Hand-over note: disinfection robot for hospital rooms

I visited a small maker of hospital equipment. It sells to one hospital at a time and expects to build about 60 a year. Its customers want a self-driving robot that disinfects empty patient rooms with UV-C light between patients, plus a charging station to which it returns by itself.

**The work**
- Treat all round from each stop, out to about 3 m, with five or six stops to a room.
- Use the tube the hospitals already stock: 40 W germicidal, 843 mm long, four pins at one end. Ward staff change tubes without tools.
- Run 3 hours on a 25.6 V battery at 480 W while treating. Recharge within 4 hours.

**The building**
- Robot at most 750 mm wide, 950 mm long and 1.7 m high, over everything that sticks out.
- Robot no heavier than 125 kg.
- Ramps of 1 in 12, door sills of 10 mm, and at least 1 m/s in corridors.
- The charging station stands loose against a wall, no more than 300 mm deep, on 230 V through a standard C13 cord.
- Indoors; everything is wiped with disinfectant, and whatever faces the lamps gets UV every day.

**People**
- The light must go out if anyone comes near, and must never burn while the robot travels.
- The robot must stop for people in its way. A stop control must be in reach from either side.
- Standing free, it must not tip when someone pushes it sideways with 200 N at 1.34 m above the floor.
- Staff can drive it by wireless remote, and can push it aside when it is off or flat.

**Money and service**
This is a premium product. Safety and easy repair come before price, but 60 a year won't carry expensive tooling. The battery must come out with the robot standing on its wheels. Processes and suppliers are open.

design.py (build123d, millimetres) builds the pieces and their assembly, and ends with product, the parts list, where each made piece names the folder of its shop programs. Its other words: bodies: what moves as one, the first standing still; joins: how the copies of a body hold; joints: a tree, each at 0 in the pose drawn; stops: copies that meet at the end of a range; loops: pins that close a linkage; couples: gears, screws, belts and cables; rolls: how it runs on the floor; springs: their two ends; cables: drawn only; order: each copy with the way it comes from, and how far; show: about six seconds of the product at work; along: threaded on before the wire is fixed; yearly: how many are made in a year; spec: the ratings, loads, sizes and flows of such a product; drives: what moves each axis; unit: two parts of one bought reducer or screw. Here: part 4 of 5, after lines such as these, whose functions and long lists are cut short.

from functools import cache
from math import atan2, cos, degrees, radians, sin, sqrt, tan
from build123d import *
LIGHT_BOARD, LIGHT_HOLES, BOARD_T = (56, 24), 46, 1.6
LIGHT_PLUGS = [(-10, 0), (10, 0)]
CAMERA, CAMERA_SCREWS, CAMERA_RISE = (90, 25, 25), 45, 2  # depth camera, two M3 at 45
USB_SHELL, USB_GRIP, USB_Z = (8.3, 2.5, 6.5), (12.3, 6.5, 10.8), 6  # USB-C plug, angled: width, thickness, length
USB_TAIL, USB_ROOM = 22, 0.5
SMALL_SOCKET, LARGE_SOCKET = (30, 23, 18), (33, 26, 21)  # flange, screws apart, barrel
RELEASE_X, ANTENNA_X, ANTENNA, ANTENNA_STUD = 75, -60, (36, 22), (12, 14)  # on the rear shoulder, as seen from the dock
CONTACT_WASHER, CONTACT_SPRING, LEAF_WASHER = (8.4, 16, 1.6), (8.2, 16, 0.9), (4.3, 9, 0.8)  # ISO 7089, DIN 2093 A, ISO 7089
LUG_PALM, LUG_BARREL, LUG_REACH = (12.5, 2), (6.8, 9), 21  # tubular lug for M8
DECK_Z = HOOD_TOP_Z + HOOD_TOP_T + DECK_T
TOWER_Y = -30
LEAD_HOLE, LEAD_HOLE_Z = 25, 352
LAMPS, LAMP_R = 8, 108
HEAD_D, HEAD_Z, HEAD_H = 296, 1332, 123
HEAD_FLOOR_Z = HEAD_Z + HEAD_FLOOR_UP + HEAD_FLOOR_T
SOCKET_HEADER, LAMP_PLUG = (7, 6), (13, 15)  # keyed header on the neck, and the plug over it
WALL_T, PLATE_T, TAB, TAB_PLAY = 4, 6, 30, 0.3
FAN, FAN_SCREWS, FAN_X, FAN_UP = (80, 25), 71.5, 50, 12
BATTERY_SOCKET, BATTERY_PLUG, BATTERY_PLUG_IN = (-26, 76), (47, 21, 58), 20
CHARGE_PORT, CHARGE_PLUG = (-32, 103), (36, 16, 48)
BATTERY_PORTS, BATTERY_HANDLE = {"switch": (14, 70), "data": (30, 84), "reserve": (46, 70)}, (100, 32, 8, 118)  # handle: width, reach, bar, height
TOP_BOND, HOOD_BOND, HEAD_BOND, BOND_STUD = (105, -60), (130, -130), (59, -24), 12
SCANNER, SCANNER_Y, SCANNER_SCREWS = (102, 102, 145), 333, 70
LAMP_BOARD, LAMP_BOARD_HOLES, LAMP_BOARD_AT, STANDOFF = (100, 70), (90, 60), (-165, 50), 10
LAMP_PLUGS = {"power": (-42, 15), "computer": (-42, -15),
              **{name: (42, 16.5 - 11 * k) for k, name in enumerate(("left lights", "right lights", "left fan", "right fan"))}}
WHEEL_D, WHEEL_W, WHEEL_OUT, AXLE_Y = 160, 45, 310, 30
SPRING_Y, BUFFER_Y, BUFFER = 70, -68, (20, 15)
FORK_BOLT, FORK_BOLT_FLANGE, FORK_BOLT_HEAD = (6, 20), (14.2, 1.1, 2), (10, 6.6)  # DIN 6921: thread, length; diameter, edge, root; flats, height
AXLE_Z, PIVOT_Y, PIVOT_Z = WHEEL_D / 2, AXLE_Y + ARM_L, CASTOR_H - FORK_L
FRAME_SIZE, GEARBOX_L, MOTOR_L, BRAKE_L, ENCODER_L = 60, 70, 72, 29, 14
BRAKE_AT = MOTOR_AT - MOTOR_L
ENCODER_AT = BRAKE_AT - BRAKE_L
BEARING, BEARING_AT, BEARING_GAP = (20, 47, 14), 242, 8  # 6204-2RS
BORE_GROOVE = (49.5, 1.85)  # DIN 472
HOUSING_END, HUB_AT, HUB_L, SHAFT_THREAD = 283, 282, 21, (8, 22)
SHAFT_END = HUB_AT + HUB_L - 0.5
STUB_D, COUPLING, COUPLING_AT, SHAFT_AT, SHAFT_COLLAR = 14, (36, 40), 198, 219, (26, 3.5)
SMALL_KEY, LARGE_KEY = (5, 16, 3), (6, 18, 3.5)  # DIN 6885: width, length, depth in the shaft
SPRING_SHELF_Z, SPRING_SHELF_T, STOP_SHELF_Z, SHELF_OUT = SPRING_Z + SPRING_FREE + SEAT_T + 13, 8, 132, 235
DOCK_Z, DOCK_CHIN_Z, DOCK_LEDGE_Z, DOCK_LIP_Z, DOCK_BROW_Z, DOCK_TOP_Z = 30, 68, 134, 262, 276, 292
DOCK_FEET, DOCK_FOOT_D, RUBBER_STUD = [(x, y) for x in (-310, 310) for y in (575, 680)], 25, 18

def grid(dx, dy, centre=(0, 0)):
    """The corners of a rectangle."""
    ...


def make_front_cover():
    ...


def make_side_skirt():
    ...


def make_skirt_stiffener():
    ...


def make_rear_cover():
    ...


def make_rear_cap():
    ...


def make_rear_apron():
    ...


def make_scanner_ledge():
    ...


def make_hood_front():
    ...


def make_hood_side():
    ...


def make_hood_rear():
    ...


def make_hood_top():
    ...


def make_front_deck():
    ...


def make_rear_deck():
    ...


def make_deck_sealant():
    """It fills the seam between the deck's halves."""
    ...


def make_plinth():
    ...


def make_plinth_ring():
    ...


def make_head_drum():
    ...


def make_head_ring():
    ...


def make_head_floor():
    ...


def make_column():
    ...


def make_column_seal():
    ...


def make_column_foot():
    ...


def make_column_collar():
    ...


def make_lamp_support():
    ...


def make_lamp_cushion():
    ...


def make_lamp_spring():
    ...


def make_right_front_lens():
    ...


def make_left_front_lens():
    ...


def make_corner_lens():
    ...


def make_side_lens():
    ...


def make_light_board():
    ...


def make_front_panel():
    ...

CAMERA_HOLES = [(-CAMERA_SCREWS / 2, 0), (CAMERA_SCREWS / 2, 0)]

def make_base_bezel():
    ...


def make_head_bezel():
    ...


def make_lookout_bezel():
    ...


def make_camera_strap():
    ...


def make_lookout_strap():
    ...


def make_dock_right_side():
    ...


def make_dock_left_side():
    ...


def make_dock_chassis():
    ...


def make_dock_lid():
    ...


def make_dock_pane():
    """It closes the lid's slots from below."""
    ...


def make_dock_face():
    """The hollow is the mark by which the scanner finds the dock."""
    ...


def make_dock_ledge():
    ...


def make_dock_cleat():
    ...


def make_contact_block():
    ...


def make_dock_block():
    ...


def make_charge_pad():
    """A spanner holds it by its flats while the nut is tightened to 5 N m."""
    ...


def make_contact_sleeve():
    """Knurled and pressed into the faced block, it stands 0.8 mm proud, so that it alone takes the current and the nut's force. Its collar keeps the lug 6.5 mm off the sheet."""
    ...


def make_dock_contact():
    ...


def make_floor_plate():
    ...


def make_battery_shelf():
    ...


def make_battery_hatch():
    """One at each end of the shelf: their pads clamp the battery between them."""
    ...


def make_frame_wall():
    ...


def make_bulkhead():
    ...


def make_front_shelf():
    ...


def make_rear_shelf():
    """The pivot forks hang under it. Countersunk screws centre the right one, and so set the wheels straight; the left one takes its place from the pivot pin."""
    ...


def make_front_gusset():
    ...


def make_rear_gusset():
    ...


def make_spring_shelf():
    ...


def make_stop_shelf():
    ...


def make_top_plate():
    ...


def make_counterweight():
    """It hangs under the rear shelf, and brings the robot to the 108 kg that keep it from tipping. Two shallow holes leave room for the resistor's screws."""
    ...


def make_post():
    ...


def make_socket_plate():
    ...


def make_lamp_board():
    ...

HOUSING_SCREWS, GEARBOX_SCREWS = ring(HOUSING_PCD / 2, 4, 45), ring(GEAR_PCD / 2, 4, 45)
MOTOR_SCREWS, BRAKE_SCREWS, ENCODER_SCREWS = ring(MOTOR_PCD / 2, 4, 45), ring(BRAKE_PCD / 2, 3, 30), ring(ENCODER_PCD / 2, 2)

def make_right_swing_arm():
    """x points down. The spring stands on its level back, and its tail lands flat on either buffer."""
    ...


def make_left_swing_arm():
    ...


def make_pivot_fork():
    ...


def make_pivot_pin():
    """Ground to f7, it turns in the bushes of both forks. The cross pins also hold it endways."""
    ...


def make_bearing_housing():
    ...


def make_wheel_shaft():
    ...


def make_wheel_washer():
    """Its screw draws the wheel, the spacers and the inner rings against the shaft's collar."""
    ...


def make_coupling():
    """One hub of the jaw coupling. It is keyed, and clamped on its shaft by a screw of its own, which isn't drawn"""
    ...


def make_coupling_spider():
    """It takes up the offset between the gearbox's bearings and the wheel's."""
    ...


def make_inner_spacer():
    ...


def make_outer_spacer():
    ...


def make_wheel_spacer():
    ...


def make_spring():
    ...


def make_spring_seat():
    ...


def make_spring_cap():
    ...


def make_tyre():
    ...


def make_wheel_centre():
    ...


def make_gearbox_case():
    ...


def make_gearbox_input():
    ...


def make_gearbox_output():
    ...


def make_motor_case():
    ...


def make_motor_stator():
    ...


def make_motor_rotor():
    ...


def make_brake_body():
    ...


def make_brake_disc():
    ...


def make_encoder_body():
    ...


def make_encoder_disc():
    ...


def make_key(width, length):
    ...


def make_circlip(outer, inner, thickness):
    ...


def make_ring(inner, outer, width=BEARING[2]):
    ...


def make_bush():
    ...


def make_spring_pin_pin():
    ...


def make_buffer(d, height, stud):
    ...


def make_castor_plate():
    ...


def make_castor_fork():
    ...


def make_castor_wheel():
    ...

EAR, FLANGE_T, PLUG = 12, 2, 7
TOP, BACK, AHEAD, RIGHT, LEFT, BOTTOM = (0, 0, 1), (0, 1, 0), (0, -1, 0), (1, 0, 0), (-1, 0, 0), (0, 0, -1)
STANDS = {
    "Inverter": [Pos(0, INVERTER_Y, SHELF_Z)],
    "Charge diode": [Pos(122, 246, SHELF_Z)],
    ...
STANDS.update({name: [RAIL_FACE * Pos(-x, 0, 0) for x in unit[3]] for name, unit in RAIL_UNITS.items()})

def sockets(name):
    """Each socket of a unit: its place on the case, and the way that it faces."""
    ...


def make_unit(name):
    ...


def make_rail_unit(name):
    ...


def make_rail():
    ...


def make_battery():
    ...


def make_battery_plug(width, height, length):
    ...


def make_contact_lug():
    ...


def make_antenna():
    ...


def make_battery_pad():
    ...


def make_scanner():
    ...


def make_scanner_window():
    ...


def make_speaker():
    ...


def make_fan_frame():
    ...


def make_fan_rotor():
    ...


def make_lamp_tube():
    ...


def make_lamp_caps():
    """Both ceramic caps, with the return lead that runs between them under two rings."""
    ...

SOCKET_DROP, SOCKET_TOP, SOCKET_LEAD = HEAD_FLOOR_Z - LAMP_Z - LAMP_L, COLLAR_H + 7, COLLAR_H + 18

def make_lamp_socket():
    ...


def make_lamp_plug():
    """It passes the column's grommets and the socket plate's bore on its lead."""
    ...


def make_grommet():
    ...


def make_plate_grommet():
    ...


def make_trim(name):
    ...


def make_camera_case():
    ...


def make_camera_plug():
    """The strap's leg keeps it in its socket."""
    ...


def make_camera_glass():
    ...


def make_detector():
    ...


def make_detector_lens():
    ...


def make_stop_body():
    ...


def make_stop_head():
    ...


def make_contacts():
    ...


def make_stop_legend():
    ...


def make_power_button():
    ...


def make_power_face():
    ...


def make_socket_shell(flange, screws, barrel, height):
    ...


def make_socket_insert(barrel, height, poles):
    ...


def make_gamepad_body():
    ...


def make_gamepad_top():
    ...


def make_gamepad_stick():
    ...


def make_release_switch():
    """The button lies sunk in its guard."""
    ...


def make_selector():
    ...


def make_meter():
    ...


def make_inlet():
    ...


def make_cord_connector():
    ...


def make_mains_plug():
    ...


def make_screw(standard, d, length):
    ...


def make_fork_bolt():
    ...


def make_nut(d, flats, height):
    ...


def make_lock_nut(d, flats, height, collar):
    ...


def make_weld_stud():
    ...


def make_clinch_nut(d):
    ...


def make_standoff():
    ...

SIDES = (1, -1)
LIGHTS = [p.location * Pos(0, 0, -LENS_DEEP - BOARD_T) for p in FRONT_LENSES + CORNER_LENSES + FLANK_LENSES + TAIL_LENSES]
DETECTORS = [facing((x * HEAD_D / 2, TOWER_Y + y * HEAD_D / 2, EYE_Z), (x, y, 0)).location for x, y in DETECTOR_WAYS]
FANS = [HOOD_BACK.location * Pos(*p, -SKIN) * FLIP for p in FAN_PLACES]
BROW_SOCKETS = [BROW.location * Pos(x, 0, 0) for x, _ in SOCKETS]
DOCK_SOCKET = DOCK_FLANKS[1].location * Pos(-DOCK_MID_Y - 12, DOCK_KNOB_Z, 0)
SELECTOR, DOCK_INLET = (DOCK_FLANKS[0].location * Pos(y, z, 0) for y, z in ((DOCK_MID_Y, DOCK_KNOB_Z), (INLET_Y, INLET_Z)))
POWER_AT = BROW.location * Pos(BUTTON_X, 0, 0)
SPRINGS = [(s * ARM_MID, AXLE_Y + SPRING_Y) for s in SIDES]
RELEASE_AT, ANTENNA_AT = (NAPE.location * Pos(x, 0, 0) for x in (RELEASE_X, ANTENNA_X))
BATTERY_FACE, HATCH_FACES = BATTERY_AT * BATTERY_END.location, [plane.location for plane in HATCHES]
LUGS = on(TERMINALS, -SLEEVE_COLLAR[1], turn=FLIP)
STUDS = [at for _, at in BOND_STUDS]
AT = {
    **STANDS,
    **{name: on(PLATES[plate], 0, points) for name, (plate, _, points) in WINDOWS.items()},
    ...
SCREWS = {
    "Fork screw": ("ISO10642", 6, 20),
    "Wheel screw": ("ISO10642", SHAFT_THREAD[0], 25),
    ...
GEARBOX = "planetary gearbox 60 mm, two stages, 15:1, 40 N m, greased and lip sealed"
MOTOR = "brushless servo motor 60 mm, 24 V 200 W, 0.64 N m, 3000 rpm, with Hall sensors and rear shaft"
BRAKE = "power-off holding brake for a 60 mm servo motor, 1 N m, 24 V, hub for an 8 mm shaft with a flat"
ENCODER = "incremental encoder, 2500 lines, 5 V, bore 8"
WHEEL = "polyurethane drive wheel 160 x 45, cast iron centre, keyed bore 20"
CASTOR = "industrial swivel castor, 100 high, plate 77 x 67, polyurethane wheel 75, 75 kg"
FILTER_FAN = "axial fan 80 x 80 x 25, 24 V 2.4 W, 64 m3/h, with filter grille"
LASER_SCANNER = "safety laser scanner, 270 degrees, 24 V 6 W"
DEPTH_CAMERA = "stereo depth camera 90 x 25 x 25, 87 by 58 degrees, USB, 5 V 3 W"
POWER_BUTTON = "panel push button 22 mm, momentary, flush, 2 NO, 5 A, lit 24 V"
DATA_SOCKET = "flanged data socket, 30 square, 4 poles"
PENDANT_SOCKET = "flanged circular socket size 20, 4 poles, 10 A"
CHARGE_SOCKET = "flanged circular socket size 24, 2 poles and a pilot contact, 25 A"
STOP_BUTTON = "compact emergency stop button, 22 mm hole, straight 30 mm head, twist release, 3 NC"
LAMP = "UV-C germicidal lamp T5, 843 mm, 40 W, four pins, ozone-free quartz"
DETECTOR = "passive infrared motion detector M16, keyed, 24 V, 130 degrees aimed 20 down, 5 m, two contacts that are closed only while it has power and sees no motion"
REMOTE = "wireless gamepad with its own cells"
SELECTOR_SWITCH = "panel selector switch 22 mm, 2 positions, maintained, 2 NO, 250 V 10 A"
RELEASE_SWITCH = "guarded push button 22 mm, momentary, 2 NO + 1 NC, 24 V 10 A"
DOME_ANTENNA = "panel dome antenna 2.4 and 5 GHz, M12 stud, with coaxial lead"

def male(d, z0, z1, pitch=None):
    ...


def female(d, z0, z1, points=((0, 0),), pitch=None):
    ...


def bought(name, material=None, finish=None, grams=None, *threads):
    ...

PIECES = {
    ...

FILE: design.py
    "Release contacts": bought(RELEASE_SWITCH, "PA6", "grey plastic", 28),
    "Antenna": bought(DOME_ANTENNA, "ASA", "black plastic", 30, male(ANTENNA_STUD[0], 0, -ANTENNA_STUD[1], 1)),
    "Antenna nut": bought(DOME_ANTENNA, "brass", "nickel", 4, *female(ANTENNA_STUD[0], 0, 4, pitch=1)),
    "Plate grommet": bought("rubber grommet for a 50 mm hole, 50 x 46, 4 mm panel", "rubber", "black rubber", 4),
    "Bond stud": bought("weld stud ISO 13918 PT M4 x 12", "steel", "copper", 1.2, male(4, 1, BOND_STUD)),

    "Bond washer": bought("toothed lock washer DIN 6798 A, M4", "spring steel", "zinc steel", 0.2),
    "Bond nut": bought("ISO4032 M4"),
    "Castor nut": bought("ISO7040 M8"),
    "Cleat nut": bought("CLINCH M6"),
    "Column nut": bought("self-clinching nut M8, for a 10.5 hole", "steel", "zinc steel", 4, *female(8, -0.9, 5.5)),
    "Panel nut": bought("CLINCH M3"),
    "Socket nut": bought("CLINCH M3"),
    "Hood nut": bought("CLINCH M3"),
    "Charge diode": bought("ideal diode module with two inputs and a return bar, 40 V 30 A, each input bridged by 10 kohm so that a charger senses the battery", "aluminium", "black paint", 80),
    "Dock relay": bought("two-pole changeover relay module, 12 V coil, 32 V 40 A DC, with a 25 A fuse in its feed", "PA6", "black plastic", 140),
    "End stop": bought("snap-on end stop for a 35 mm rail, 6 wide", "PA6", "grey plastic", 6),
    "Cross pin": bought("slotted spring pin ISO 8752 8 x 40, heavy duty, 42.76 kN", "spring steel", "blackened steel", 8.9),
    "Fork bolt": bought("hex flange bolt M6 x 20, class 8.8, zinc plated, DIN 6921", "steel, class 8.8", "zinc steel", 8.9, male(FORK_BOLT[0], -2, -FORK_BOLT[1])),
    "Bore circlip": bought("bore circlip DIN 472 47 x 1.75", "spring steel", "blackened steel", 6),
    "Pivot bush": bought("flanged composite bush 25 x 28 x 11.5, flange 35", "mild steel strip with sintered bronze and PTFE lining", "tin-plated steel", 14.7),
    "Gearbox case": bought(GEARBOX, "steel", "blackened steel", 750, *female(5, 0, 12, MOTOR_SCREWS), *female(5, GEARBOX_L, GEARBOX_L - 12, GEARBOX_SCREWS)),
    "Gearbox input": bought(GEARBOX, "steel", "steel", 80),
    "Gearbox output": bought(GEARBOX, "steel", "steel", 280),
    "Motor key": bought("parallel key DIN6885 A 5 x 5 x 16, steel C45", "steel C45", "steel", 3),
    "Gearbox key": bought("parallel key DIN6885 A 5 x 5 x 16, steel C45", "steel C45", "steel", 3),
    "Shaft key": bought("parallel key DIN6885 A 5 x 5 x 16, steel C45", "steel C45", "steel", 3),
    "Wheel key": bought("parallel key DIN6885 A 6 x 6 x 18, steel C45", "steel C45", "steel", 5),
    "Motor case": bought(MOTOR, "aluminium", "black paint", 300, *female(3, 0, 8, BRAKE_SCREWS)),
    "Motor stator": bought(MOTOR, "copper", "copper", 480),
    "Motor rotor": bought(MOTOR, "steel", "steel", 340),
    "Brake body": bought(BRAKE, "steel", "zinc steel", 370, *female(3, 0, 8, ENCODER_SCREWS)),
    "Brake disc": bought(BRAKE, "steel", "steel", 30),
    "Encoder body": bought(ENCODER, "PA6", "black plastic", 22),
    "Encoder disc": bought(ENCODER, "aluminium", "aluminium", 3),
    "Bearing inner ring": bought("BEARING 6204"),
    "Bearing outer ring": bought("BEARING 6204"),
    "Tyre": bought(WHEEL, "polyurethane", "#1f5a46 rubber", 370),
    "Wheel centre": bought(WHEEL, "cast iron", "grey paint", 1500),
    "Fan nut": bought("ISO10511 M4"),
    "Adjuster nut": bought("ISO4032 M10"),
    "Contact washer": bought("ISO7089 M8"),
    "Contact spring": bought("conical spring washer DIN 2093 A, 16 x 8.2 x 0.9, pressed flat by 1.3 kN", "spring steel", "blackened steel", 1),
    "Leaf washer": bought("ISO7089 M4"),
    "Earth washer": bought("toothed lock washer DIN 6798 A, M5", "spring steel", "zinc steel", 0.3),
    "Earth nut": bought("ISO4032 M5"),
    "Contact nut": bought("ISO7040 M8"),
    "Castor plate": bought(CASTOR, "steel", "zinc steel", 153),
    "Castor fork": bought(CASTOR, "steel", "zinc steel", 194),
    "Castor wheel": bought(CASTOR, "polyurethane", "dark grey rubber", 87),
    "Speaker": bought("speaker 66 mm, 8 ohm, 3 W", "steel", "black paint", 90),
    "Computer": bought("passively cooled industrial computer, 12 V 30 W, with CAN, RS-485, USB, Ethernet and audio", "aluminium", "dark grey paint", 1200),
    "Motor driver": bought("servo driver 24 V, 12 A rated, 35 A peak, with brake output, external brake release input, encoder output, safely limited torque and two-channel safe torque off", "aluminium", "#26456e paint", 350),
    "Inverter": bought("sine inverter 24 V to 230 V, 1000 W, isolated", "aluminium", "#2a5ca8 paint", 2300),
    "Breaker": bought("battery circuit breaker and main switch, 48 V 80 A", "PA6", "black plastic", 140),
    "Ballast": bought("electronic ballast 230 V for one 40 W germicidal tube", "aluminium", "light grey paint", 170),
    "Router": bought("Wi-Fi and Bluetooth router with antenna socket, 12 V 5 W", "aluminium", "black paint", 200),
    "Inertial unit": bought("inertial measurement unit, USB, 5 V", "aluminium", "orange paint", 35),
    "Detector hub": bought("safety sensor box, 4 x M8, two channels in series", "PA6", "yellow plastic", 45),
    "Charger": bought("LiFePO4 charger 230 V to 29.2 V 20 A, output dead until a battery is sensed, with 50 mA wake-up pulses for a tripped pack and a 12 V auxiliary output", "aluminium", "aluminium", 1900),
    "Fuse block": bought("rail fuse block with return bar, 32 V 100 A, six fuses", "PA6", "dark grey plastic", 380),
    "Contactor": bought("rail contactor, 24 V coil, 63 A DC, two poles, guided contacts", "PA6", "light grey plastic", 260),
    "Safety controller": bought("two-channel safety controller with speed and direction monitor for two axes, 24 V 6 W", "PA6", "yellow plastic", 420),
    "Converter": bought("rail converter 24 V to 12 V, 60 W", "PA6", "#26456e plastic", 190),
    "Rail": bought("top-hat rail 35 x 7.5, 340 long", "steel", "zinc steel", 120),
    "Battery": bought("LiFePO4 battery pack 25.6 V 60 Ah, with protection circuit and thermistors, remote on/off with precharge, CAN gauge, "
                      "separate charge port fused at 30 A and fused 2 A reserve output", "steel", "#23406b paint", 14000),
    "Fan frame": bought(FILTER_FAN, "PBT", "black plastic", 50),
    "Fan rotor": bought(FILTER_FAN, "PBT", "dark grey plastic", 30),
    "Scanner": bought(LASER_SCANNER, "aluminium", "yellow paint", 1000, *female(5, 0, -12, grid(SCANNER_SCREWS, SCANNER_SCREWS))),
    "Scanner window": bought(LASER_SCANNER, "PC", "black plastic", 200),
    "Standoff": bought("brass board pillar M3, 10 high, 6 mm stud", "brass", "brass", 2, male(3, 0, -6), *female(3, STANDOFF, STANDOFF - 7)),
    "Grommet": bought("rubber grommet for a 25 mm hole, 25 x 20, 3 mm panel", "rubber", "black rubber", 2),
    "Camera case": bought(DEPTH_CAMERA, "aluminium", "aluminium", 66, *female(3, 0, 5, CAMERA_HOLES)),
    "Camera glass": bought(DEPTH_CAMERA, "glass", "black plastic", 6),
    "Power button": bought(POWER_BUTTON, "stainless steel 304", "stainless steel", 30, male(22, 0, -16, 1)),
    "Power button face": bought(POWER_BUTTON, "PC", "light grey plastic", 2),
    "Power button nut": bought(POWER_BUTTON, "brass", "nickel", 5, *female(22, 0, 3, pitch=1)),
    "Data socket": bought(DATA_SOCKET, "zinc", "chrome", 22),
    "Data insert": bought(DATA_SOCKET, "brass", "nickel", 4),
    "Pendant socket": bought(PENDANT_SOCKET, "zinc", "chrome", 26),
    "Pendant insert": bought(PENDANT_SOCKET, "PBT", "#1c2a78 plastic", 5),
    "Charge socket": bought(CHARGE_SOCKET, "zinc", "chrome", 34),
    "Charge insert": bought(CHARGE_SOCKET, "PBT", "#1c2a78 plastic", 7),
    "Stop legend": bought("legend plate for a 22 mm stop button", "ABS", "#d99a1c plastic", 2),
    "Stop body": bought(STOP_BUTTON, "PA6", "#d99a1c plastic", 10, male(22, 0, -14, 1.5)),
    "Stop head": bought(STOP_BUTTON, "PA6", "#b81f28 plastic", 9),
    "Stop nut": bought(STOP_BUTTON, "PA6", "grey plastic", 3, *female(22, 0, 5, pitch=1.5)),
    "Stop contacts": bought(STOP_BUTTON, "PA6", "grey plastic", 28),
    "Lamp tube": bought(LAMP, "glass", "clear", 78),
    "Lamp caps": bought(LAMP, "ceramic", "#e8e4d4 plastic", 26),
    "Lamp socket": bought("ceramic four-pin socket G10q with keyed header, 600 V 2 A", "ceramic", "white plastic", 45),
    "Motion detector": bought(DETECTOR, "ABS", "black plastic", 8, male(16, 0, -14, 1)),
    "Detector lens": bought(DETECTOR, "HDPE", "light grey plastic", 0.3),
    "Detector nut": bought(DETECTOR, "PA6", "black plastic", 1, *female(16, 0, 4, pitch=1)),
    "Gamepad body": bought(REMOTE, "ABS", "black plastic", 220),
    "Gamepad top": bought(REMOTE, "ABS", "silver", 60),
    "Gamepad stick": bought(REMOTE, "ABS", "black plastic", 2),
    "Dock nut": bought("CLINCH M4"),
    "Foot nut": bought("CLINCH M6"),
    "Dock foot": bought("rubber buffer 25 x 30, stud M6 x 18", "rubber", "black rubber", 27, male(6, 0, -RUBBER_STUD)),
    "Meter": bought("snap-in panel meter, 0 to 50 V, 30 A", "ABS", "black plastic", 45),
    "Selector": bought(SELECTOR_SWITCH, "PA6", "black plastic", 19, male(22, 0, -14, 1.5)),
    "Selector nut": bought(SELECTOR_SWITCH, "PA6", "grey plastic", 3, *female(22, 0, 5, pitch=1.5)),
    "Selector contacts": bought(SELECTOR_SWITCH, "PA6", "grey plastic", 28),
    "Mains inlet": bought("fused mains inlet IEC 60320 C14, 250 V 10 A, snap-in", "PA6", "black plastic", 17),
    "Cord connector": bought("IEC C13 connector, moulded on its cord, 10 A", "PVC", "black plastic", 28),
    "Mains plug": bought("earthed mains plug CEE 7/7, 10 A, moulded on its cord", "PVC", "black plastic", 45),
}
for name in ("Bore circlip", "Dock contact", "Camera strap", "Lookout strap"):
    PIECES[name]["flexible"] = True
PIECES["Spring shelf"]["threads"] = female(10, 0, SPRING_SHELF_T, SPRINGS[:1])
PIECES["Wheel shaft"]["threads"] = female(SHAFT_THREAD[0], SHAFT_END - SHAFT_AT, SHAFT_END - SHAFT_AT - SHAFT_THREAD[1])

# They are tied to each other and to the plates every 100 mm, and end on studs and screws in crimped rings; ties and the earth wires' rings aren't drawn

BEND = 4  # radius of a cable's bends, in diameters
BOW_Y = 84  # where the drive leads are tied
RED, BLACK, GREY, ORANGE, YELLOW, GREEN = (f"{colour} rubber" for colour in ("red", "black", "grey", "orange", "yellow", "green"))


def lead(at, point=(0, 0, 0), way=TOP):
    """Where a cable leaves a copy, and which way."""
    plane = Plane(at * Plane(point, z_dir=way).location)
    return plane.origin, plane.z_dir


def port(name, socket, number=1):
    at, way = sockets(name)[socket]
    return lead(STANDS[name][number - 1], at + way * PLUG, way)


def through(body, point, way):
    return [body, [round(v, 2) for v in point], [round(v, 4) for v in Vector(way).normalized()]]


def laid(d, finish, corners, body="frame"):
    """A cable along straight runs, with a bend at each corner."""
    corners = [Vector(p) for p in corners]
    points = [through(body, corners[0], corners[1] - corners[0])]
    for a, b, c in zip(corners, corners[1:], corners[2:]):
        into, out = (b - a).normalized(), (c - b).normalized()
        back = (BEND * d - 1) * tan(radians(into.get_angle(out) / 2))
        if back > 0.1:
            start = b - into * back
            points += [through(body, start, into)] * ((start - Vector(points[-1][1])).length > 1) + [through(body, b + out * back, out)]
    return {"d": d, "finish": finish, "through": [*points, through(body, corners[-1], corners[-1] - corners[-2])]}


def elbow(d, place, straight=2):
    """The first corner of a cable that leaves at a slant, after so many diameters."""
    at, way = place
    return [at + way * straight * d] if max(abs(v) for v in way) < 0.999 else []


def cable(d, finish, start, end, way, body="frame", straight=2):
    """way: the runs in turn; x120 runs along x to 120, a bare x as far as the cable's end."""
    corners, last = [start[0], *elbow(d, start, straight)], [*elbow(d, end), end[0]]
    for run in way.split():
        at, axis = list(corners[-1]), "xyz".index(run[0])
        at[axis] = float(run[1:]) if run[1:] else tuple(last[0])[axis]
        corners.append(Vector(at))
    return laid(d, finish, corners[:-1] + last, body)


def drive_leads(k):
    """Motor, brake and encoder: each lead hangs in a free bow behind the motor, and goes out through the wall to the driver."""
    s, leads = (1, -1)[k], []
    for socket, d, finish, along, out, z in (("motor", 6, ORANGE, BRAKE_AT + MOTOR_L / 2, 40, 146), ("brake", 3, GREY, ENCODER_AT + 12, 34, 154), ("encoder", 4, GREY, ENCODER_AT - ENCODER_L / 2, 28, 160)):
        end = port("Motor driver", socket, k + 1)[0]
        own = laid(d, finish, [(s * along, BOW_Y, z), (s * along, end.Y, z), (end.X, end.Y, z), end])
        own["through"].insert(0, through(f"{('right', 'left')[k]} arm", (s * along, AXLE_Y + out, AXLE_Z), BACK))
        leads.append(own)
    return leads


def lamp_lead(k):
    """From a ballast through a grommet, up the column, and out over the socket plate."""
    (start, _), s, n = port("Ballast", "lamp", k + 1), (-1, 1)[k // 4], k % 4
    x, z = -s * (-3, -3, 3, 3)[n], LEAD_HOLE_Z + (-3, 3, 3, -3)[n]
    way, axis = Vector(1, 0, 0).rotate(Axis.Z, 360 * (k + LAMPS / 2) / LAMPS), Vector(0, TOWER_Y, 0)
    up, top = lambda height: Vector(0, 0, height), HEAD_FLOOR_Z + SOCKET_LEAD
    inside = axis + Vector(x, s * (14 + z - LEAD_HOLE_Z), 0)
    return laid(5, "white rubber", [start, start + up(22), start + Vector(0, -s * 36, 22), axis + Vector(x, s * 62, z), inside + up(z), inside + up(DECK_Z),
                                    axis + way * 18 + up(HEAD_Z - 100), axis + way * 18 + up(top), axis + way * (LAMP_R - LAMP_PLUG[0] / 2) + up(top)])


def ballast_link(k):
    (a, _), (b, _) = port("Ballast", "out", k), port("Ballast", "in", k + 1)
    return laid(5, BLACK, [a, a + Vector(0, 0, 22), b + Vector(0, 0, 22), b])


def board_plug(name):
    return lead(AT["Lamp board"][0], (*LAMP_PLUGS[name], BOARD_T + 7))


def light_plug(number, which):
    return lead(LIGHTS[number - 1], (*LIGHT_PLUGS[which], -6), BOTTOM)


def behind(at, depth, point=(0, 0)):
    return lead(at, (*point, -depth), BOTTOM)


def pole(k, plug="Battery plug", size=BATTERY_PLUG):
    return lead(AT[plug][0], (-SIDES[k] * size[0] / 4, 0, size[2] - BATTERY_PLUG_IN))


def battery_port(name):
    return lead(BATTERY_FACE, (*BATTERY_PORTS[name], 2 * PLUG))


def lug(k):
    return lead(LUGS[k], (LUG_REACH, 0, LUG_BARREL[0] / 2), RIGHT)


def camera_plug(k):
    return lead(AT["Camera plug"][k], ((CAMERA[0] + USB_GRIP[2]) / 2, -USB_TAIL, USB_Z), AHEAD)


def release(k):
    return behind(AT["Release contacts"][0], 32, (0, 9 * k - 13.5))


def scanner_plug(x):
    return lead(AT["Scanner"][0], (x, -SCANNER[1] / 2 - PLUG, -45), AHEAD)


def fan_plug(k):
    return lead(FANS[k], (-SIDES[k] * FAN[0] / 2, 0, FAN[1] / 2), (-SIDES[k], 0, 0))


def stop_contact(k, end):
    return behind(AT["Stop contacts"][k], 32, (0, 12 * end))


def bond(k):
    return lead(AT["Bond screw"][k], (0, 0, 2.2))


def stud(k):
    return lead(STUDS[k], (0, 0, BOND_STUD))


CORD_D = 7
CORD_LOOPS = [(470, 605, 16), (475, 570, 4), (440, 535, 2), (395, 545, 0), (390, 615, 0), (440, 665, 0), (505, 655, 0), (515, 600, 0), (460, 560, 0), (395, 600, 2), (375, 660, 0),
              (410, 715, 0), (490, 730, 0), (550, 680, 0), (550, 600, 0), (495, 520, 0), (400, 470, 0), (275, 490, 0), (190, 495, 0)]  # x, y, and half diameters off the floor


def mains_cord():
    """It lies in loops beside the dock."""
    (start, out), (end, back) = lead(DOCK_INLET, (0, 0, 53)), lead(AT["Mains plug"][0], (0, 0, 56))
    points = [start, *(Vector(x, y, (1 + up) * CORD_D / 2) for x, y, up in CORD_LOOPS), end]
    level = lambda way, up: way if up > 2 else Vector(way.X, way.Y)
    ways = [out, *(level(c - a, loop[2]) for a, c, loop in zip(points, points[2:], CORD_LOOPS)), -back]
    return {"d": CORD_D, "finish": BLACK, "through": [through("dock", point, way) for point, way in zip(points, ways)]}


CABLES = [
    *drive_leads(0), *drive_leads(1), *(lamp_lead(k) for k in range(LAMPS)), *(ballast_link(k) for k in (1, 2, 3, 5, 6, 7)), mains_cord(),
    # battery, drives and lamps
    cable(6, RED, pole(0), port("Breaker", "in"), "x296 z180 x248 y-160 z288 y x z"),
    cable(6, RED, port("Breaker", "out"), port("Fuse block", "plus"), "z188 y-292 x64 z344 y x z"),
    cable(6, BLACK, pole(1), port("Fuse block", "minus"), "x292 y-8 x228 z320 y260 z272 x y z"),
    cable(4, GREY, behind(POWER_AT, 30, (4, 0)), battery_port("switch"), "y-320 z172 x184 y-156 x260 y z x"),
    cable(4, GREY, battery_port("data"), port("Computer", "battery"), "x260 z168 y-236 z x y"),
    cable(6, RED, port("Fuse block", "power"), port("Contactor", "in", 1), "z292 x100 y260 x y z"),
    cable(6, RED, port("Contactor", "out", 1), port("Contactor", "in", 2), "z128 y160 x160 z280 x y z"),
    cable(3, RED, port("Contactor", "tap", 1), port("Precharge resistor", "in"), "z140 y328 x y z"),
    cable(3, RED, port("Precharge resistor", "out"), port("Contactor", "tap", 2), "z140 y260 x y z"),
    cable(6, RED, port("Contactor", "out", 2), port("Motor driver", "plus", 1), "z116 y288 x160 y240 z164 x256 y z x"),
    cable(6, RED, port("Contactor", "branch", 2), port("Motor driver", "plus", 2), "z116 x-168 z192 y236 x-248 y136 z y x"),
    cable(6, BLACK, port("Fuse block", "right return"), port("Motor driver", "minus", 1), "z292 x32 y156 x248 z164 y z x"),
    cable(6, BLACK, port("Fuse block", "left return"), port("Motor driver", "minus", 2), "z272 y260 z208 x-184 y156 z160 x-248 y z x"),
    cable(6, RED, port("Fuse block", "lamps"), port("Inverter", "plus"), "z128 x48 y236 x0 y-172 x z208 y z"),
    cable(6, BLACK, port("Fuse block", "lamp return"), port("Inverter", "minus"), "z128 x156 z344 y z208 x z"),
    cable(5, BLACK, port("Inverter", "ac"), port("Lamp relay", "in", 1), "z296 x-236 z372 y x z"),
    cable(5, BLACK, port("Lamp relay", "out", 1), port("Lamp relay", "in", 2), "z404 x-216 y x z"),
    cable(5, BLACK, port("Lamp relay", "out", 2), port("Ballast", "in", 1), "z404 y x z"),
    cable(5, BLACK, port("Ballast", "out", 4), port("Ballast", "in", 5), "z412 y z"),
    # brake release
    cable(3, RED, battery_port("reserve"), stop_contact(0, 1), "x256 y-52 z y x"),
    cable(3, RED, stop_contact(0, -1), stop_contact(1, -1), "x244 y40 z160 y16 x-256 y z x"),
    cable(3, RED, stop_contact(1, 1), release(1), "z208 y344 x y z"),
    cable(3, GREY, release(3), port("Motor driver", "release", 1), "y276 x-32 z296 x268 y z x"),
    cable(3, GREY, release(2), port("Motor driver", "release", 2), "z204 y268 x-236 y44 z y x"),
    cable(3, YELLOW, release(0), port("Safety controller", "release"), "y352 x z280 y z"),
    # charging
    cable(5, RED, lug(1), port("Charge diode", "pad plus"), "x184 y z156 x z"),
    cable(5, RED, port("Charge diode", "plus"), pole(0, "Charge plug", CHARGE_PLUG), "z156 y28 x256 y x304 z x"),
    cable(5, BLACK, port("Charge diode", "minus"), pole(1, "Charge plug", CHARGE_PLUG), "z164 x164 y176 z292 x280 y z x"),
    cable(5, BLACK, lug(0), port("Charge diode", "pad minus"), "x-80 y208 x z156 y z"),
    cable(8, GREY, behind(BROW_SOCKETS[2], 14, (4, 0)), port("Charge diode", "socket"), "y-216 z336 y z236 y184 z172 y x z"),
    cable(3, YELLOW, behind(BROW_SOCKETS[2], 14, (-6, 0)), port("Safety controller", "pilot"), "z140 y-320 x-124 y x z"),
    # earth
    cable(3, GREEN, port("Inverter", "earth"), bond(3), "z200 x y z"),
    cable(3, GREEN, bond(4), bond(2), "z324 y-132 x-104 y x z"),
    cable(3, GREEN, stud(0), bond(1), "z332 x-100 y-252 x z120 y z"),
    cable(3, GREEN, bond(5), bond(0), "z1412 x0 y-30 z348 x-64 y-224 x z296 y z"),
    cable(3, GREEN, stud(1), stud(4), "z y", "dock"),
    cable(3, GREEN, stud(2), stud(5), "z x y", "dock"),
    cable(3, GREEN, stud(3), stud(6), "z196 y596 x y z", "dock"),
    # safety circuit
    cable(3, GREY, port("Fuse block", "safety"), port("Safety controller", "power"), "z272 y160 x y z"),
    cable(4, YELLOW, port("Safety controller", "contactor 1"), port("Contactor", "coil and feedback", 1), "z264 x z"),
    cable(4, YELLOW, port("Safety controller", "contactor 2"), port("Contactor", "coil and feedback", 2), "z264 y160 x y z"),
    cable(4, YELLOW, port("Safety controller", "lamp relay 1"), port("Lamp relay", "coil and feedback", 1), "z296 x y220 z368 y z"),
    cable(4, YELLOW, port("Safety controller", "lamp relay 2"), port("Lamp relay", "coil and feedback", 2), "z264 x-128 y220 z324 y-84 z368 x y z"),
    cable(5, YELLOW, port("Safety controller", "right drive"), port("Motor driver", "safety", 1), "z132 x-88 y244 z196 x256 z156 y z x"),
    cable(5, YELLOW, port("Safety controller", "left drive"), port("Motor driver", "safety", 2), "z132 y252 z172 x-244 y z x"),
    cable(4, YELLOW, behind(AT["Stop contacts"][0], 32), port("Safety controller", "right stop"), "z204 y244 x z264 y z"),
    cable(4, YELLOW, behind(AT["Stop contacts"][1], 32), port("Safety controller", "left stop"), "x-228 z316 y z284 x z"),
    cable(5, YELLOW, scanner_plug(-20), port("Safety controller", "scanner"), "y252 x-88 z132 x y z"),
    cable(4, GREY, behind(POWER_AT, 30, (-4, 0)), port("Safety controller", "button"), "z188 y-172 z136 y156 x y z"),
    cable(4, GREY, behind(BROW_SOCKETS[1], 14), port("Safety controller", "pendant"), "z132 y-320 x-128 y x z"),
    cable(4, YELLOW, port("Detector hub", "trunk"), port("Safety controller", "detectors"), "z1436 x-36 y-30 x-6 z356 x-120 z320 y z288 x z"),
    cable(3, GREY, behind(DETECTORS[0], 22), port("Detector hub", 0), "y36 z1440 x108 z1412 y-32 x72 y z1436 x z"),
    cable(3, GREY, behind(DETECTORS[1], 22), port("Detector hub", 1), "y36 z1440 x-108 z1412 y-32 x-72 y z1436 x z"),
    cable(3, GREY, behind(DETECTORS[2], 22), port("Detector hub", 2), "x-68 z1440 y80 x y z"),
    cable(3, GREY, behind(DETECTORS[3], 22), port("Detector hub", 3), "x60 z1396 y-84 z1432 x-40 y28 z x z1424 y z"),
    # computer
    cable(3, GREY, port("Fuse block", "converter"), port("Converter", "in"), "z260 y156 x y132 z140 y z"),
    cable(4, BLACK, port("Converter", "computer"), port("Computer", "power"), "z264 y244 z316 x-100 y-292 x z y"),
    cable(3, BLACK, port("Converter", "router"), port("Router", "power"), "z268 y220 z324 x116 y z356 x z"),
    cable(3, BLACK, port("Router", "antenna"), behind(ANTENNA_AT, ANTENNA_STUD[1]), "z356 y12 z316 x108 y252 x z y"),
    cable(4, GREY, port("Safety controller", "computer"), port("Computer", "safety"), "z132 x-36 y152 x-80 y-172 z y-240 x y"),
    cable(4, GREY, port("Motor driver", "bus", 1), port("Computer", "right"), "x240 z316 y-228 x168 z x y"),
    cable(4, GREY, port("Motor driver", "bus", 2), port("Computer", "left"), "x-244 y-124 z180 y-156 z292 x y-232 z y"),
    cable(4, GREY, scanner_plug(20), port("Computer", "scanner"), "y236 x80 z140 y-168 z184 y-228 x z y"),
    cable(4, BLACK, camera_plug(0), port("Computer", "base camera"), "z208 x y-244 z y"),
    cable(4, BLACK, camera_plug(1), port("Computer", "head camera"), "z1381 x16 y-116 x48 z1444 y4 x-24 y-60 x6 y-30 z352 x68 y-292 x z y"),
    cable(4, BLACK, camera_plug(2), port("Computer", "travel camera"), "z208 x120 y236 z336 y-232 z x y"),
    cable(4, BLACK, camera_plug(3), port("Computer", "lookout camera"), "y32 z1420 x2 y-25 z352 x136 y-276 z184 x y-232 z y", straight=3),
    cable(4, GREY, behind(BROW_SOCKETS[0], 14), port("Computer", "data"), "y-240 x z y"),
    cable(4, GREY, port("Router", "net"), port("Computer", "router"), "z360 x124 z316 y-228 z x y"),
    cable(3, BLACK, port("Inertial unit", "net"), port("Computer", "inertial"), "z348 y-248 z296 x y-224 z y"),
    cable(3, BLACK, lead(AT["Speaker"][0], (0, 0, 26)), port("Computer", "speaker"), "z72 y-8 x-88 z136 y-172 z y-224 x y"),
    # lamp board, fans and lights
    cable(3, GREY, port("Fuse block", "board"), board_plug("power"), "z268 y156 x-140 y208 z324 y z356 x z"),
    cable(3, GREY, board_plug("computer"), port("Computer", "board"), "z356 y-232 z x y"),
    cable(3, BLACK, board_plug("right fan"), fan_plug(0), "z340 y x104 z x"),
    cable(3, BLACK, board_plug("left fan"), fan_plug(1), "z340 x-112 z y x"),
    cable(3, BLACK, board_plug("right lights"), light_plug(9, 0), "z344 x-120 y272 z264 x z y"),
    cable(3, BLACK, light_plug(9, 1), light_plug(7, 0), "y x"),
    cable(3, BLACK, light_plug(7, 1), light_plug(5, 0), "x284 z276 y236 z300 y z x"),
    cable(3, BLACK, light_plug(5, 1), light_plug(3, 0), "x y"),
    cable(3, BLACK, light_plug(3, 1), light_plug(1, 0), "y-324 z260 y-352 x z y"),
    cable(3, BLACK, board_plug("left lights"), light_plug(10, 0), "z352 x-152 y208 z y x"),
    cable(3, BLACK, light_plug(10, 1), light_plug(8, 0), "y x"),
    cable(3, BLACK, light_plug(8, 1), light_plug(6, 0), "x-296 z288 y z x"),
    cable(3, BLACK, light_plug(6, 1), light_plug(4, 0), "x y"),
    cable(3, BLACK, light_plug(4, 1), light_plug(2, 0), "x y"),
    # dock
    cable(5, BLACK, behind(DOCK_INLET, 26, (0, 6)), behind(AT["Selector contacts"][0], 32, (0, -10)), "x304 y696 z y x", "dock"),
    cable(5, BLACK, behind(AT["Selector contacts"][0], 32, (0, 10)), port("Charger", "mains"), "x y604 z172 y z", "dock"),
    cable(3, GREEN, behind(DOCK_INLET, 26, (0, -6)), behind(AT["Earth screw"][0], 10), "x332 z40 x-348 y z x", "dock"),
    cable(3, GREEN, behind(AT["Earth screw"][1], 10), port("Charger", "earth"), "x y644 z184 y z", "dock"),
    cable(5, RED, port("Charger", "plus"), port("Dock relay", "plus in"), "z180 x z", "dock"),
    cable(5, BLACK, port("Charger", "minus"), port("Dock relay", "minus in"), "z188 x z", "dock"),
    cable(3, GREY, port("Charger", "auxiliary"), port("Dock relay", "coil"), "z196 x z", "dock"),
    cable(5, RED, port("Dock relay", "plus"), lug(2), "z y536 x80 y x", "dock"),
    cable(5, BLACK, port("Dock relay", "minus"), lug(3), "z y544 x-80 y x", "dock"),
    cable(8, GREY, port("Dock relay", "socket"), behind(DOCK_SOCKET, 14, (4, 0)), "z132 y580 x-324 z y x", "dock"),
    cable(3, YELLOW, port("Dock relay", "pilot"), behind(DOCK_SOCKET, 14, (-6, 0)), "z y640 x-320 y x", "dock"),
    cable(3, GREY, port("Charger", "right meter"), behind(AT["Meter"][0], 22), "z168 y z x", "dock"),
    cable(3, GREY, port("Charger", "left meter"), behind(AT["Meter"][1], 22), "z y x", "dock"),
]


if __name__ == "__main__":
    assembly = Compound(children=[
        *[at * make_floor_plate() for at in AT["Floor plate"]],  # Floor plate
        *[at * make_frame_wall() for at in AT["Frame wall"]],  # Frame wall
        *[at * make_bulkhead() for at in AT["Bulkhead"]],  # Bulkhead
        *[at * make_front_shelf() for at in AT["Front shelf"]],  # Front shelf
        *[at * make_rear_shelf() for at in AT["Rear shelf"]],  # Rear shelf
        *[at * make_front_gusset() for at in AT["Front gusset"]],  # Front gusset
        *[at * make_rear_gusset() for at in AT["Rear gusset"]],  # Rear gusset
        *[at * make_spring_shelf() for at in AT["Spring shelf"]],  # Spring shelf
        *[at * make_stop_shelf() for at in AT["Stop shelf"]],  # Stop shelf
        *[at * make_right_swing_arm() for at in AT["Right swing arm"]],  # Right swing arm
        *[at * make_left_swing_arm() for at in AT["Left swing arm"]],  # Left swing arm
        *[at * make_pivot_fork() for at in AT["Pivot fork"]],  # Pivot fork
        *[at * make_pivot_pin() for at in AT["Pivot pin"]],  # Pivot pin
        *[at * make_coupling() for at in AT["Coupling"]],  # Coupling
        *[at * make_wheel_shaft() for at in AT["Wheel shaft"]],  # Wheel shaft
        *[at * make_bearing_housing() for at in AT["Bearing housing"]],  # Bearing housing
        *[at * make_inner_spacer() for at in AT["Inner spacer"]],  # Inner spacer
        *[at * make_outer_spacer() for at in AT["Outer spacer"]],  # Outer spacer
        *[at * make_wheel_spacer() for at in AT["Wheel spacer"]],  # Wheel spacer
        *[at * make_wheel_washer() for at in AT["Wheel washer"]],  # Wheel washer
        *[at * make_spring_seat() for at in AT["Spring seat"]],  # Spring seat
        *[at * make_spring() for at in AT["Spring"]],  # Spring
        *[at * make_spring_cap() for at in AT["Spring cap"]],  # Spring cap
        *[at * make_post() for at in AT["Post"]],  # Post
        *[at * make_counterweight() for at in AT["Counterweight"]],  # Counterweight
        *[at * make_battery_shelf() for at in AT["Battery shelf"]],  # Battery shelf
        *[at * make_battery_hatch() for at in AT["Battery hatch"]],  # Battery hatch
        *[at * make_top_plate() for at in AT["Top plate"]],  # Top plate
        *[at * make_lamp_board() for at in AT["Lamp board"]],  # Lamp board
        *[at * make_column_foot() for at in AT["Column foot"]],  # Column foot
        *[at * make_column() for at in AT["Column"]],  # Column
        *[at * make_front_cover() for at in AT["Front cover"]],  # Front cover
        *[at * make_side_skirt() for at in AT["Side skirt"]],  # Side skirt
        *[at * make_skirt_stiffener() for at in AT["Skirt stiffener"]],  # Skirt stiffener
        *[at * make_rear_cover() for at in AT["Rear cover"]],  # Rear cover
        *[at * make_rear_cap() for at in AT["Rear cap"]],  # Rear cap
        *[at * make_rear_apron() for at in AT["Rear apron"]],  # Rear apron
        *[at * make_scanner_ledge() for at in AT["Scanner ledge"]],  # Scanner ledge
        *[at * make_right_front_lens() for at in AT["Right front lens"]],  # Right front lens
        *[at * make_left_front_lens() for at in AT["Left front lens"]],  # Left front lens
        *[at * make_corner_lens() for at in AT["Corner lens"]],  # Corner lens
        *[at * make_side_lens() for at in AT["Side lens"]],  # Side lens
        *[at * make_light_board() for at in AT["Light board"]],  # Light board
        *[at * make_front_panel() for at in AT["Front panel"]],  # Front panel
        *[at * make_base_bezel() for at in AT["Base bezel"]],  # Base bezel
        *[at * make_head_bezel() for at in AT["Head bezel"]],  # Head bezel
        *[at * make_lookout_bezel() for at in AT["Lookout bezel"]],  # Lookout bezel

        *[at * make_camera_strap() for at in AT["Camera strap"]],  # Camera strap
        *[at * make_lookout_strap() for at in AT["Lookout strap"]],  # Lookout strap
        *[at * make_contact_block() for at in AT["Contact block"]],  # Contact block
        *[at * make_dock_block() for at in AT["Dock block"]],  # Dock block
        *[at * make_charge_pad() for at in AT["Charge pad"]],  # Charge pad
        *[at * make_dock_contact() for at in AT["Dock contact"]],  # Dock contact
        *[at * make_hood_front() for at in AT["Hood front"]],  # Hood front
        *[at * make_hood_side() for at in AT["Hood side"]],  # Hood side
        *[at * make_hood_rear() for at in AT["Hood rear"]],  # Hood rear
        *[at * make_hood_top() for at in AT["Hood top"]],  # Hood top
        *[at * make_front_deck() for at in AT["Front deck"]],  # Front deck
        *[at * make_rear_deck() for at in AT["Rear deck"]],  # Rear deck
        *[at * make_plinth() for at in AT["Plinth"]],  # Plinth
        *[at * make_plinth_ring() for at in AT["Plinth ring"]],  # Plinth ring
        *[at * make_lamp_support() for at in AT["Lamp support"]],  # Lamp support
        *[at * make_lamp_cushion() for at in AT["Lamp cushion"]],  # Lamp cushion
        *[at * make_head_floor() for at in AT["Head floor"]],  # Head floor
        *[at * make_column_collar() for at in AT["Column collar"]],  # Column collar
        *[at * make_socket_plate() for at in AT["Socket plate"]],  # Socket plate
        *[at * make_head_drum() for at in AT["Head drum"]],  # Head drum
        *[at * make_head_ring() for at in AT["Head ring"]],  # Head ring
        *[at * make_dock_chassis() for at in AT["Dock chassis"]],  # Dock chassis
        *[at * make_dock_right_side() for at in AT["Dock right side"]],  # Dock right side
        *[at * make_dock_left_side() for at in AT["Dock left side"]],  # Dock left side
        *[at * make_dock_cleat() for at in AT["Dock cleat"]],  # Dock cleat
        *[at * make_dock_face() for at in AT["Dock face"]],  # Dock face
        *[at * make_dock_ledge() for at in AT["Dock ledge"]],  # Dock ledge
        *[at * make_dock_lid() for at in AT["Dock lid"]],  # Dock lid
        *[at * make_dock_pane() for at in AT["Dock pane"]],  # Dock pane
        *[at * make_contact_sleeve() for at in AT["Contact sleeve"]],  # Contact sleeve
        *[at * make_lamp_spring() for at in AT["Lamp spring"]],  # Lamp spring
        *[at * make_column_seal() for at in AT["Column seal"]],  # Column seal
        *[at * make_deck_sealant() for at in AT["Deck sealant"]],  # Deck sealant
        *[at * make_coupling_spider() for at in AT["Coupling spider"]],  # Coupling spider
        *[at * make_contact_lug() for at in AT["Contact lug"]],  # Contact lug
        *[at * make_camera_plug() for at in AT["Camera plug"]],  # Camera plug
        *[at * make_lamp_plug() for at in AT["Lamp plug"]],  # Lamp plug
        *[at * make_battery_plug(*BATTERY_PLUG) for at in AT["Battery plug"]],  # Battery plug
        *[at * make_battery_plug(*CHARGE_PLUG) for at in AT["Charge plug"]],  # Charge plug
        *[at * make_antenna() for at in AT["Antenna"]],  # Antenna
        *[at * make_nut(ANTENNA_STUD[0], 17, 4) for at in AT["Antenna nut"]],  # Antenna nut
        *[at * make_release_switch() for at in AT["Release switch"]],  # Release switch
        *[at * make_nut(22, 27, 5) for at in AT["Release nut"]],  # Release nut
        *[at * make_contacts() for at in AT["Release contacts"]],  # Release contacts
        *[at * make_unit("Lamp relay") for at in AT["Lamp relay"]],  # Lamp relay
        *[at * make_unit("Precharge resistor") for at in AT["Precharge resistor"]],  # Precharge resistor
        *[at * make_buffer(*BUFFER, PLATE_T) for at in AT["Buffer"]],  # Buffer
        *[at * make_buffer(*BUFFER, RUBBER_STUD) for at in AT["Leaf buffer"]],  # Leaf buffer
        *[at * make_battery_pad() for at in AT["Battery pad"]],  # Battery pad
        *[at * make_plate_grommet() for at in AT["Plate grommet"]],  # Plate grommet
        *[at * make_weld_stud() for at in AT["Bond stud"]],  # Bond stud
        *[at * make_ring(4.3, 8, 0.5) for at in AT["Bond washer"]],  # Bond washer
        *[at * make_nut(4, 7, 3.2) for at in AT["Bond nut"]],  # Bond nut
        *[at * make_lock_nut(8, 13, 6.8, 2.4) for at in AT["Castor nut"]],  # Castor nut
        *[at * make_clinch_nut(6) for at in AT["Cleat nut"]],  # Cleat nut
        *[at * make_clinch_nut(8) for at in AT["Column nut"]],  # Column nut
        *[at * make_clinch_nut(3) for at in AT["Panel nut"]],  # Panel nut
        *[at * make_clinch_nut(3) for at in AT["Socket nut"]],  # Socket nut
        *[at * make_clinch_nut(3) for at in AT["Hood nut"]],  # Hood nut
        *[at * make_unit("Charge diode") for at in AT["Charge diode"]],  # Charge diode
        *[at * make_rail_unit("End stop") for at in AT["End stop"]],  # End stop
        *[at * make_spring_pin_pin() for at in AT["Cross pin"]],  # Cross pin
        *[at * make_circlip(BORE_GROOVE[0], 42, 1.75) for at in AT["Bore circlip"]],  # Bore circlip
        *[at * make_bush() for at in AT["Pivot bush"]],  # Pivot bush
        *[at * make_gearbox_case() for at in AT["Gearbox case"]],  # Gearbox case
        *[at * make_gearbox_input() for at in AT["Gearbox input"]],  # Gearbox input
        *[at * make_gearbox_output() for at in AT["Gearbox output"]],  # Gearbox output
        *[at * make_key(*SMALL_KEY[:2]) for at in AT["Motor key"]],  # Motor key
        *[at * make_key(*SMALL_KEY[:2]) for at in AT["Gearbox key"]],  # Gearbox key
        *[at * make_key(*SMALL_KEY[:2]) for at in AT["Shaft key"]],  # Shaft key
        *[at * make_key(*LARGE_KEY[:2]) for at in AT["Wheel key"]],  # Wheel key
        *[at * make_motor_case() for at in AT["Motor case"]],  # Motor case
        *[at * make_motor_stator() for at in AT["Motor stator"]],  # Motor stator
        *[at * make_motor_rotor() for at in AT["Motor rotor"]],  # Motor rotor
        *[at * make_brake_body() for at in AT["Brake body"]],  # Brake body
        *[at * make_brake_disc() for at in AT["Brake disc"]],  # Brake disc
        *[at * make_encoder_body() for at in AT["Encoder body"]],  # Encoder body
        *[at * make_encoder_disc() for at in AT["Encoder disc"]],  # Encoder disc
        *[at * make_ring(BEARING[0], 28.6) for at in AT["Bearing inner ring"]],  # Bearing inner ring
        *[at * make_ring(29.2, BEARING[1]) for at in AT["Bearing outer ring"]],  # Bearing outer ring
        *[at * make_tyre() for at in AT["Tyre"]],  # Tyre
        *[at * make_wheel_centre() for at in AT["Wheel centre"]],  # Wheel centre
        *[at * make_lock_nut(4, 7, 3.2, 1.8) for at in AT["Fan nut"]],  # Fan nut
        *[at * make_nut(10, 16, 8.4) for at in AT["Adjuster nut"]],  # Adjuster nut
        *[at * make_ring(*CONTACT_WASHER) for at in AT["Contact washer"]],  # Contact washer
        *[at * make_ring(*CONTACT_SPRING) for at in AT["Contact spring"]],  # Contact spring
        *[at * make_ring(*LEAF_WASHER) for at in AT["Leaf washer"]],  # Leaf washer
        *[at * make_ring(5.3, 10, 0.8) for at in AT["Earth washer"]],  # Earth washer
        *[at * make_nut(5, 8, 4.7) for at in AT["Earth nut"]],  # Earth nut
        *[at * make_lock_nut(8, 13, 6.8, 2.4) for at in AT["Contact nut"]],  # Contact nut
        *[at * make_castor_plate() for at in AT["Castor plate"]],  # Castor plate
        *[at * make_castor_fork() for at in AT["Castor fork"]],  # Castor fork
        *[at * make_castor_wheel() for at in AT["Castor wheel"]],  # Castor wheel
        *[at * make_speaker() for at in AT["Speaker"]],  # Speaker
        *[at * make_unit("Computer") for at in AT["Computer"]],  # Computer
        *[at * make_unit("Motor driver") for at in AT["Motor driver"]],  # Motor driver
        *[at * make_unit("Inverter") for at in AT["Inverter"]],  # Inverter
        *[at * make_unit("Breaker") for at in AT["Breaker"]],  # Breaker
        *[at * make_unit("Ballast") for at in AT["Ballast"]],  # Ballast
        *[at * make_unit("Router") for at in AT["Router"]],  # Router
        *[at * make_unit("Inertial unit") for at in AT["Inertial unit"]],  # Inertial unit
        *[at * make_unit("Detector hub") for at in AT["Detector hub"]],  # Detector hub
        *[at * make_unit("Charger") for at in AT["Charger"]],  # Charger
        *[at * make_unit("Dock relay") for at in AT["Dock relay"]],  # Dock relay
        *[at * make_rail_unit("Fuse block") for at in AT["Fuse block"]],  # Fuse block
        *[at * make_rail_unit("Contactor") for at in AT["Contactor"]],  # Contactor
        *[at * make_rail_unit("Safety controller") for at in AT["Safety controller"]],  # Safety controller
        *[at * make_rail_unit("Converter") for at in AT["Converter"]],  # Converter
        *[at * make_rail() for at in AT["Rail"]],  # Rail
        *[at * make_battery() for at in AT["Battery"]],  # Battery
        *[at * make_fan_frame() for at in AT["Fan frame"]],  # Fan frame
        *[at * make_fan_rotor() for at in AT["Fan rotor"]],  # Fan rotor
        *[at * make_scanner() for at in AT["Scanner"]],  # Scanner
        *[at * make_scanner_window() for at in AT["Scanner window"]],  # Scanner window
        *[at * make_standoff() for at in AT["Standoff"]],  # Standoff
        *[at * make_grommet() for at in AT["Grommet"]],  # Grommet
        *[at * make_camera_case() for at in AT["Camera case"]],  # Camera case
        *[at * make_camera_glass() for at in AT["Camera glass"]],  # Camera glass
        *[at * make_power_button() for at in AT["Power button"]],  # Power button
        *[at * make_power_face() for at in AT["Power button face"]],  # Power button face
        *[at * make_nut(22, 25, 3) for at in AT["Power button nut"]],  # Power button nut
        *[at * make_socket_shell(*SMALL_SOCKET, 7) for at in AT["Data socket"]],  # Data socket
        *[at * make_socket_insert(SMALL_SOCKET[2], 6, 4) for at in AT["Data insert"]],  # Data insert
        *[at * make_socket_shell(*SMALL_SOCKET, 14) for at in AT["Pendant socket"]],  # Pendant socket
        *[at * make_socket_insert(SMALL_SOCKET[2], 15, 4) for at in AT["Pendant insert"]],  # Pendant insert
        *[at * make_socket_shell(*LARGE_SOCKET, 13) for at in AT["Charge socket"]],  # Charge socket
        *[at * make_socket_insert(LARGE_SOCKET[2], 14, 3) for at in AT["Charge insert"]],  # Charge insert
        *[at * make_stop_legend() for at in AT["Stop legend"]],  # Stop legend
        *[at * make_stop_body() for at in AT["Stop body"]],  # Stop body
        *[at * make_stop_head() for at in AT["Stop head"]],  # Stop head
        *[at * make_nut(22, 27, 5) for at in AT["Stop nut"]],  # Stop nut
        *[at * make_contacts() for at in AT["Stop contacts"]],  # Stop contacts
        *[at * make_lamp_tube() for at in AT["Lamp tube"]],  # Lamp tube
        *[at * make_lamp_caps() for at in AT["Lamp caps"]],  # Lamp caps
        *[at * make_lamp_socket() for at in AT["Lamp socket"]],  # Lamp socket
        *[at * make_detector() for at in AT["Motion detector"]],  # Motion detector
        *[at * make_detector_lens() for at in AT["Detector lens"]],  # Detector lens
        *[at * make_nut(16, 19, 4) for at in AT["Detector nut"]],  # Detector nut
        *[at * make_gamepad_body() for at in AT["Gamepad body"]],  # Gamepad body
        *[at * make_gamepad_top() for at in AT["Gamepad top"]],  # Gamepad top
        *[at * make_gamepad_stick() for at in AT["Gamepad stick"]],  # Gamepad stick
        *[at * make_clinch_nut(4) for at in AT["Dock nut"]],  # Dock nut
        *[at * make_clinch_nut(6) for at in AT["Foot nut"]],  # Foot nut
        *[at * make_buffer(DOCK_FOOT_D, DOCK_Z, RUBBER_STUD) for at in AT["Dock foot"]],  # Dock foot
        *[at * make_meter() for at in AT["Meter"]],  # Meter
        *[at * make_selector() for at in AT["Selector"]],  # Selector
        *[at * make_nut(22, 27, 5) for at in AT["Selector nut"]],  # Selector nut
        *[at * make_contacts() for at in AT["Selector contacts"]],  # Selector contacts
        *[at * make_inlet() for at in AT["Mains inlet"]],  # Mains inlet
        *[at * make_cord_connector() for at in AT["Cord connector"]],  # Cord connector
        *[at * make_mains_plug() for at in AT["Mains plug"]],  # Mains plug
        *[at * make_trim("Upper trim") for at in AT["Upper trim"]],  # Upper trim
        *[at * make_trim("Middle trim") for at in AT["Middle trim"]],  # Middle trim
        *[at * make_trim("Outer trim") for at in AT["Outer trim"]],  # Outer trim
        *[at * make_trim("Tray bay trim") for at in AT["Tray bay trim"]],  # Tray bay trim
        *[at * make_trim("Corner trim") for at in AT["Corner trim"]],  # Corner trim
        *[at * make_trim("Flank trim") for at in AT["Flank trim"]],  # Flank trim
        *[at * make_trim("End trim") for at in AT["End trim"]],  # End trim
        *[at * make_screw(*SCREWS["Fork screw"]) for at in AT["Fork screw"]],  # Fork screw
        *[at * make_fork_bolt() for at in AT["Fork bolt"]],  # Fork bolt
        *[at * make_screw(*SCREWS["Wheel screw"]) for at in AT["Wheel screw"]],  # Wheel screw
        *[at * make_screw(*SCREWS["Gearbox screw"]) for at in AT["Gearbox screw"]],  # Gearbox screw
        *[at * make_screw(*SCREWS["Motor screw"]) for at in AT["Motor screw"]],  # Motor screw
        *[at * make_screw(*SCREWS["Brake screw"]) for at in AT["Brake screw"]],  # Brake screw
        *[at * make_screw(*SCREWS["Encoder screw"]) for at in AT["Encoder screw"]],  # Encoder screw
        *[at * make_screw(*SCREWS["Housing screw"]) for at in AT["Housing screw"]],  # Housing screw
        *[at * make_screw(*SCREWS["Spring adjuster"]) for at in AT["Spring adjuster"]],  # Spring adjuster
        *[at * make_screw(*SCREWS["Castor screw"]) for at in AT["Castor screw"]],  # Castor screw
        *[at * make_screw(*SCREWS["Weight screw"]) for at in AT["Weight screw"]],  # Weight screw
        *[at * make_screw(*SCREWS["Hatch screw"]) for at in AT["Hatch screw"]],  # Hatch screw
        *[at * make_screw(*SCREWS["Bond screw"]) for at in AT["Bond screw"]],  # Bond screw
        *[at * make_screw(*SCREWS["Leaf screw"]) for at in AT["Leaf screw"]],  # Leaf screw
        *[at * make_screw(*SCREWS["Speaker screw"]) for at in AT["Speaker screw"]],  # Speaker screw
        *[at * make_screw(*SCREWS["Unit screw"]) for at in AT["Unit screw"]],  # Unit screw
        *[at * make_screw(*SCREWS["Fan screw"]) for at in AT["Fan screw"]],  # Fan screw
        *[at * make_screw(*SCREWS["Rail screw"]) for at in AT["Rail screw"]],  # Rail screw
        *[at * make_screw(*SCREWS["Top plate screw"]) for at in AT["Top plate screw"]],  # Top plate screw
        *[at * make_screw(*SCREWS["Post screw"]) for at in AT["Post screw"]],  # Post screw
        *[at * make_screw(*SCREWS["Scanner screw"]) for at in AT["Scanner screw"]],  # Scanner screw
        *[at * make_screw(*SCREWS["Board screw"]) for at in AT["Board screw"]],  # Board screw
        *[at * make_screw(*SCREWS["Foot screw"]) for at in AT["Foot screw"]],  # Foot screw
        *[at * make_screw(*SCREWS["Apron screw"]) for at in AT["Apron screw"]],  # Apron screw
        *[at * make_screw(*SCREWS["Cover screw"]) for at in AT["Cover screw"]],  # Cover screw
        *[at * make_screw(*SCREWS["Lip screw"]) for at in AT["Lip screw"]],  # Lip screw
        *[at * make_screw(*SCREWS["Light screw"]) for at in AT["Light screw"]],  # Light screw
        *[at * make_screw(*SCREWS["Panel screw"]) for at in AT["Panel screw"]],  # Panel screw
        *[at * make_screw(*SCREWS["Camera screw"]) for at in AT["Camera screw"]],  # Camera screw
        *[at * make_screw(*SCREWS["Socket screw"]) for at in AT["Socket screw"]],  # Socket screw
        *[at * make_screw(*SCREWS["Block screw"]) for at in AT["Block screw"]],  # Block screw
        *[at * make_screw(*SCREWS["Contact screw"]) for at in AT["Contact screw"]],  # Contact screw
        *[at * make_screw(*SCREWS["Deck screw"]) for at in AT["Deck screw"]],  # Deck screw
        *[at * make_screw(*SCREWS["Hood screw"]) for at in AT["Hood screw"]],  # Hood screw
        *[at * make_screw(*SCREWS["Plinth screw"]) for at in AT["Plinth screw"]],  # Plinth screw
        *[at * make_screw(*SCREWS["Collar screw"]) for at in AT["Collar screw"]],  # Collar screw
        *[at * make_screw(*SCREWS["Plate screw"]) for at in AT["Plate screw"]],  # Plate screw
        *[at * make_screw(*SCREWS["Hub screw"]) for at in AT["Hub screw"]],  # Hub screw
        *[at * make_screw(*SCREWS["Head screw"]) for at in AT["Head screw"]],  # Head screw
        *[at * make_screw(*SCREWS["Charger screw"]) for at in AT["Charger screw"]],  # Charger screw
        *[at * make_screw(*SCREWS["Dock screw"]) for at in AT["Dock screw"]],  # Dock screw
        *[at * make_screw(*SCREWS["Earth screw"]) for at in AT["Earth screw"]],  # Earth screw
    ])

# How it holds together, moves and is put together

NAMES, ARMS = ("right", "left"), ("Right swing arm-1", "Left swing arm-1")


def every(*names):
    return [f"{name}-{k + 1}" for name in names for k in range(len(AT[name]))]


def share(k, parts, *names):
    """The k-th of so many equal shares of the copies of these pieces."""
    return [copy for name in names for copy in every(name)[k * len(AT[name]) // parts:(k + 1) * len(AT[name]) // parts]]


def place_of(copy):
    name, _, number = copy.rpartition("-")
    return AT[name][int(number) - 1]


def axis_of(at, length=1):
    return [round(v * length, 5) for v in Plane(at).z_dir]


def put(copies, way=TOP, travel=400):
    return {"put": copies if isinstance(copies, list) else [copies], "from": list(way), "travel": travel}


def steer(copies, *moves):
    return {"put": copies if isinstance(copies, list) else [copies], "path": [list(move) for move in moves]}


def fit(copies, travel=50, side=1):
    """Steps that bring copies in along their own axes, from above (side 1) or from below (-1)."""
    ways = {}
    for copy in copies:
        ways.setdefault(tuple(v + 0.0 for v in axis_of(place_of(copy), side)), []).append(copy)
    return [put(group, way, travel) for way, group in ways.items()]
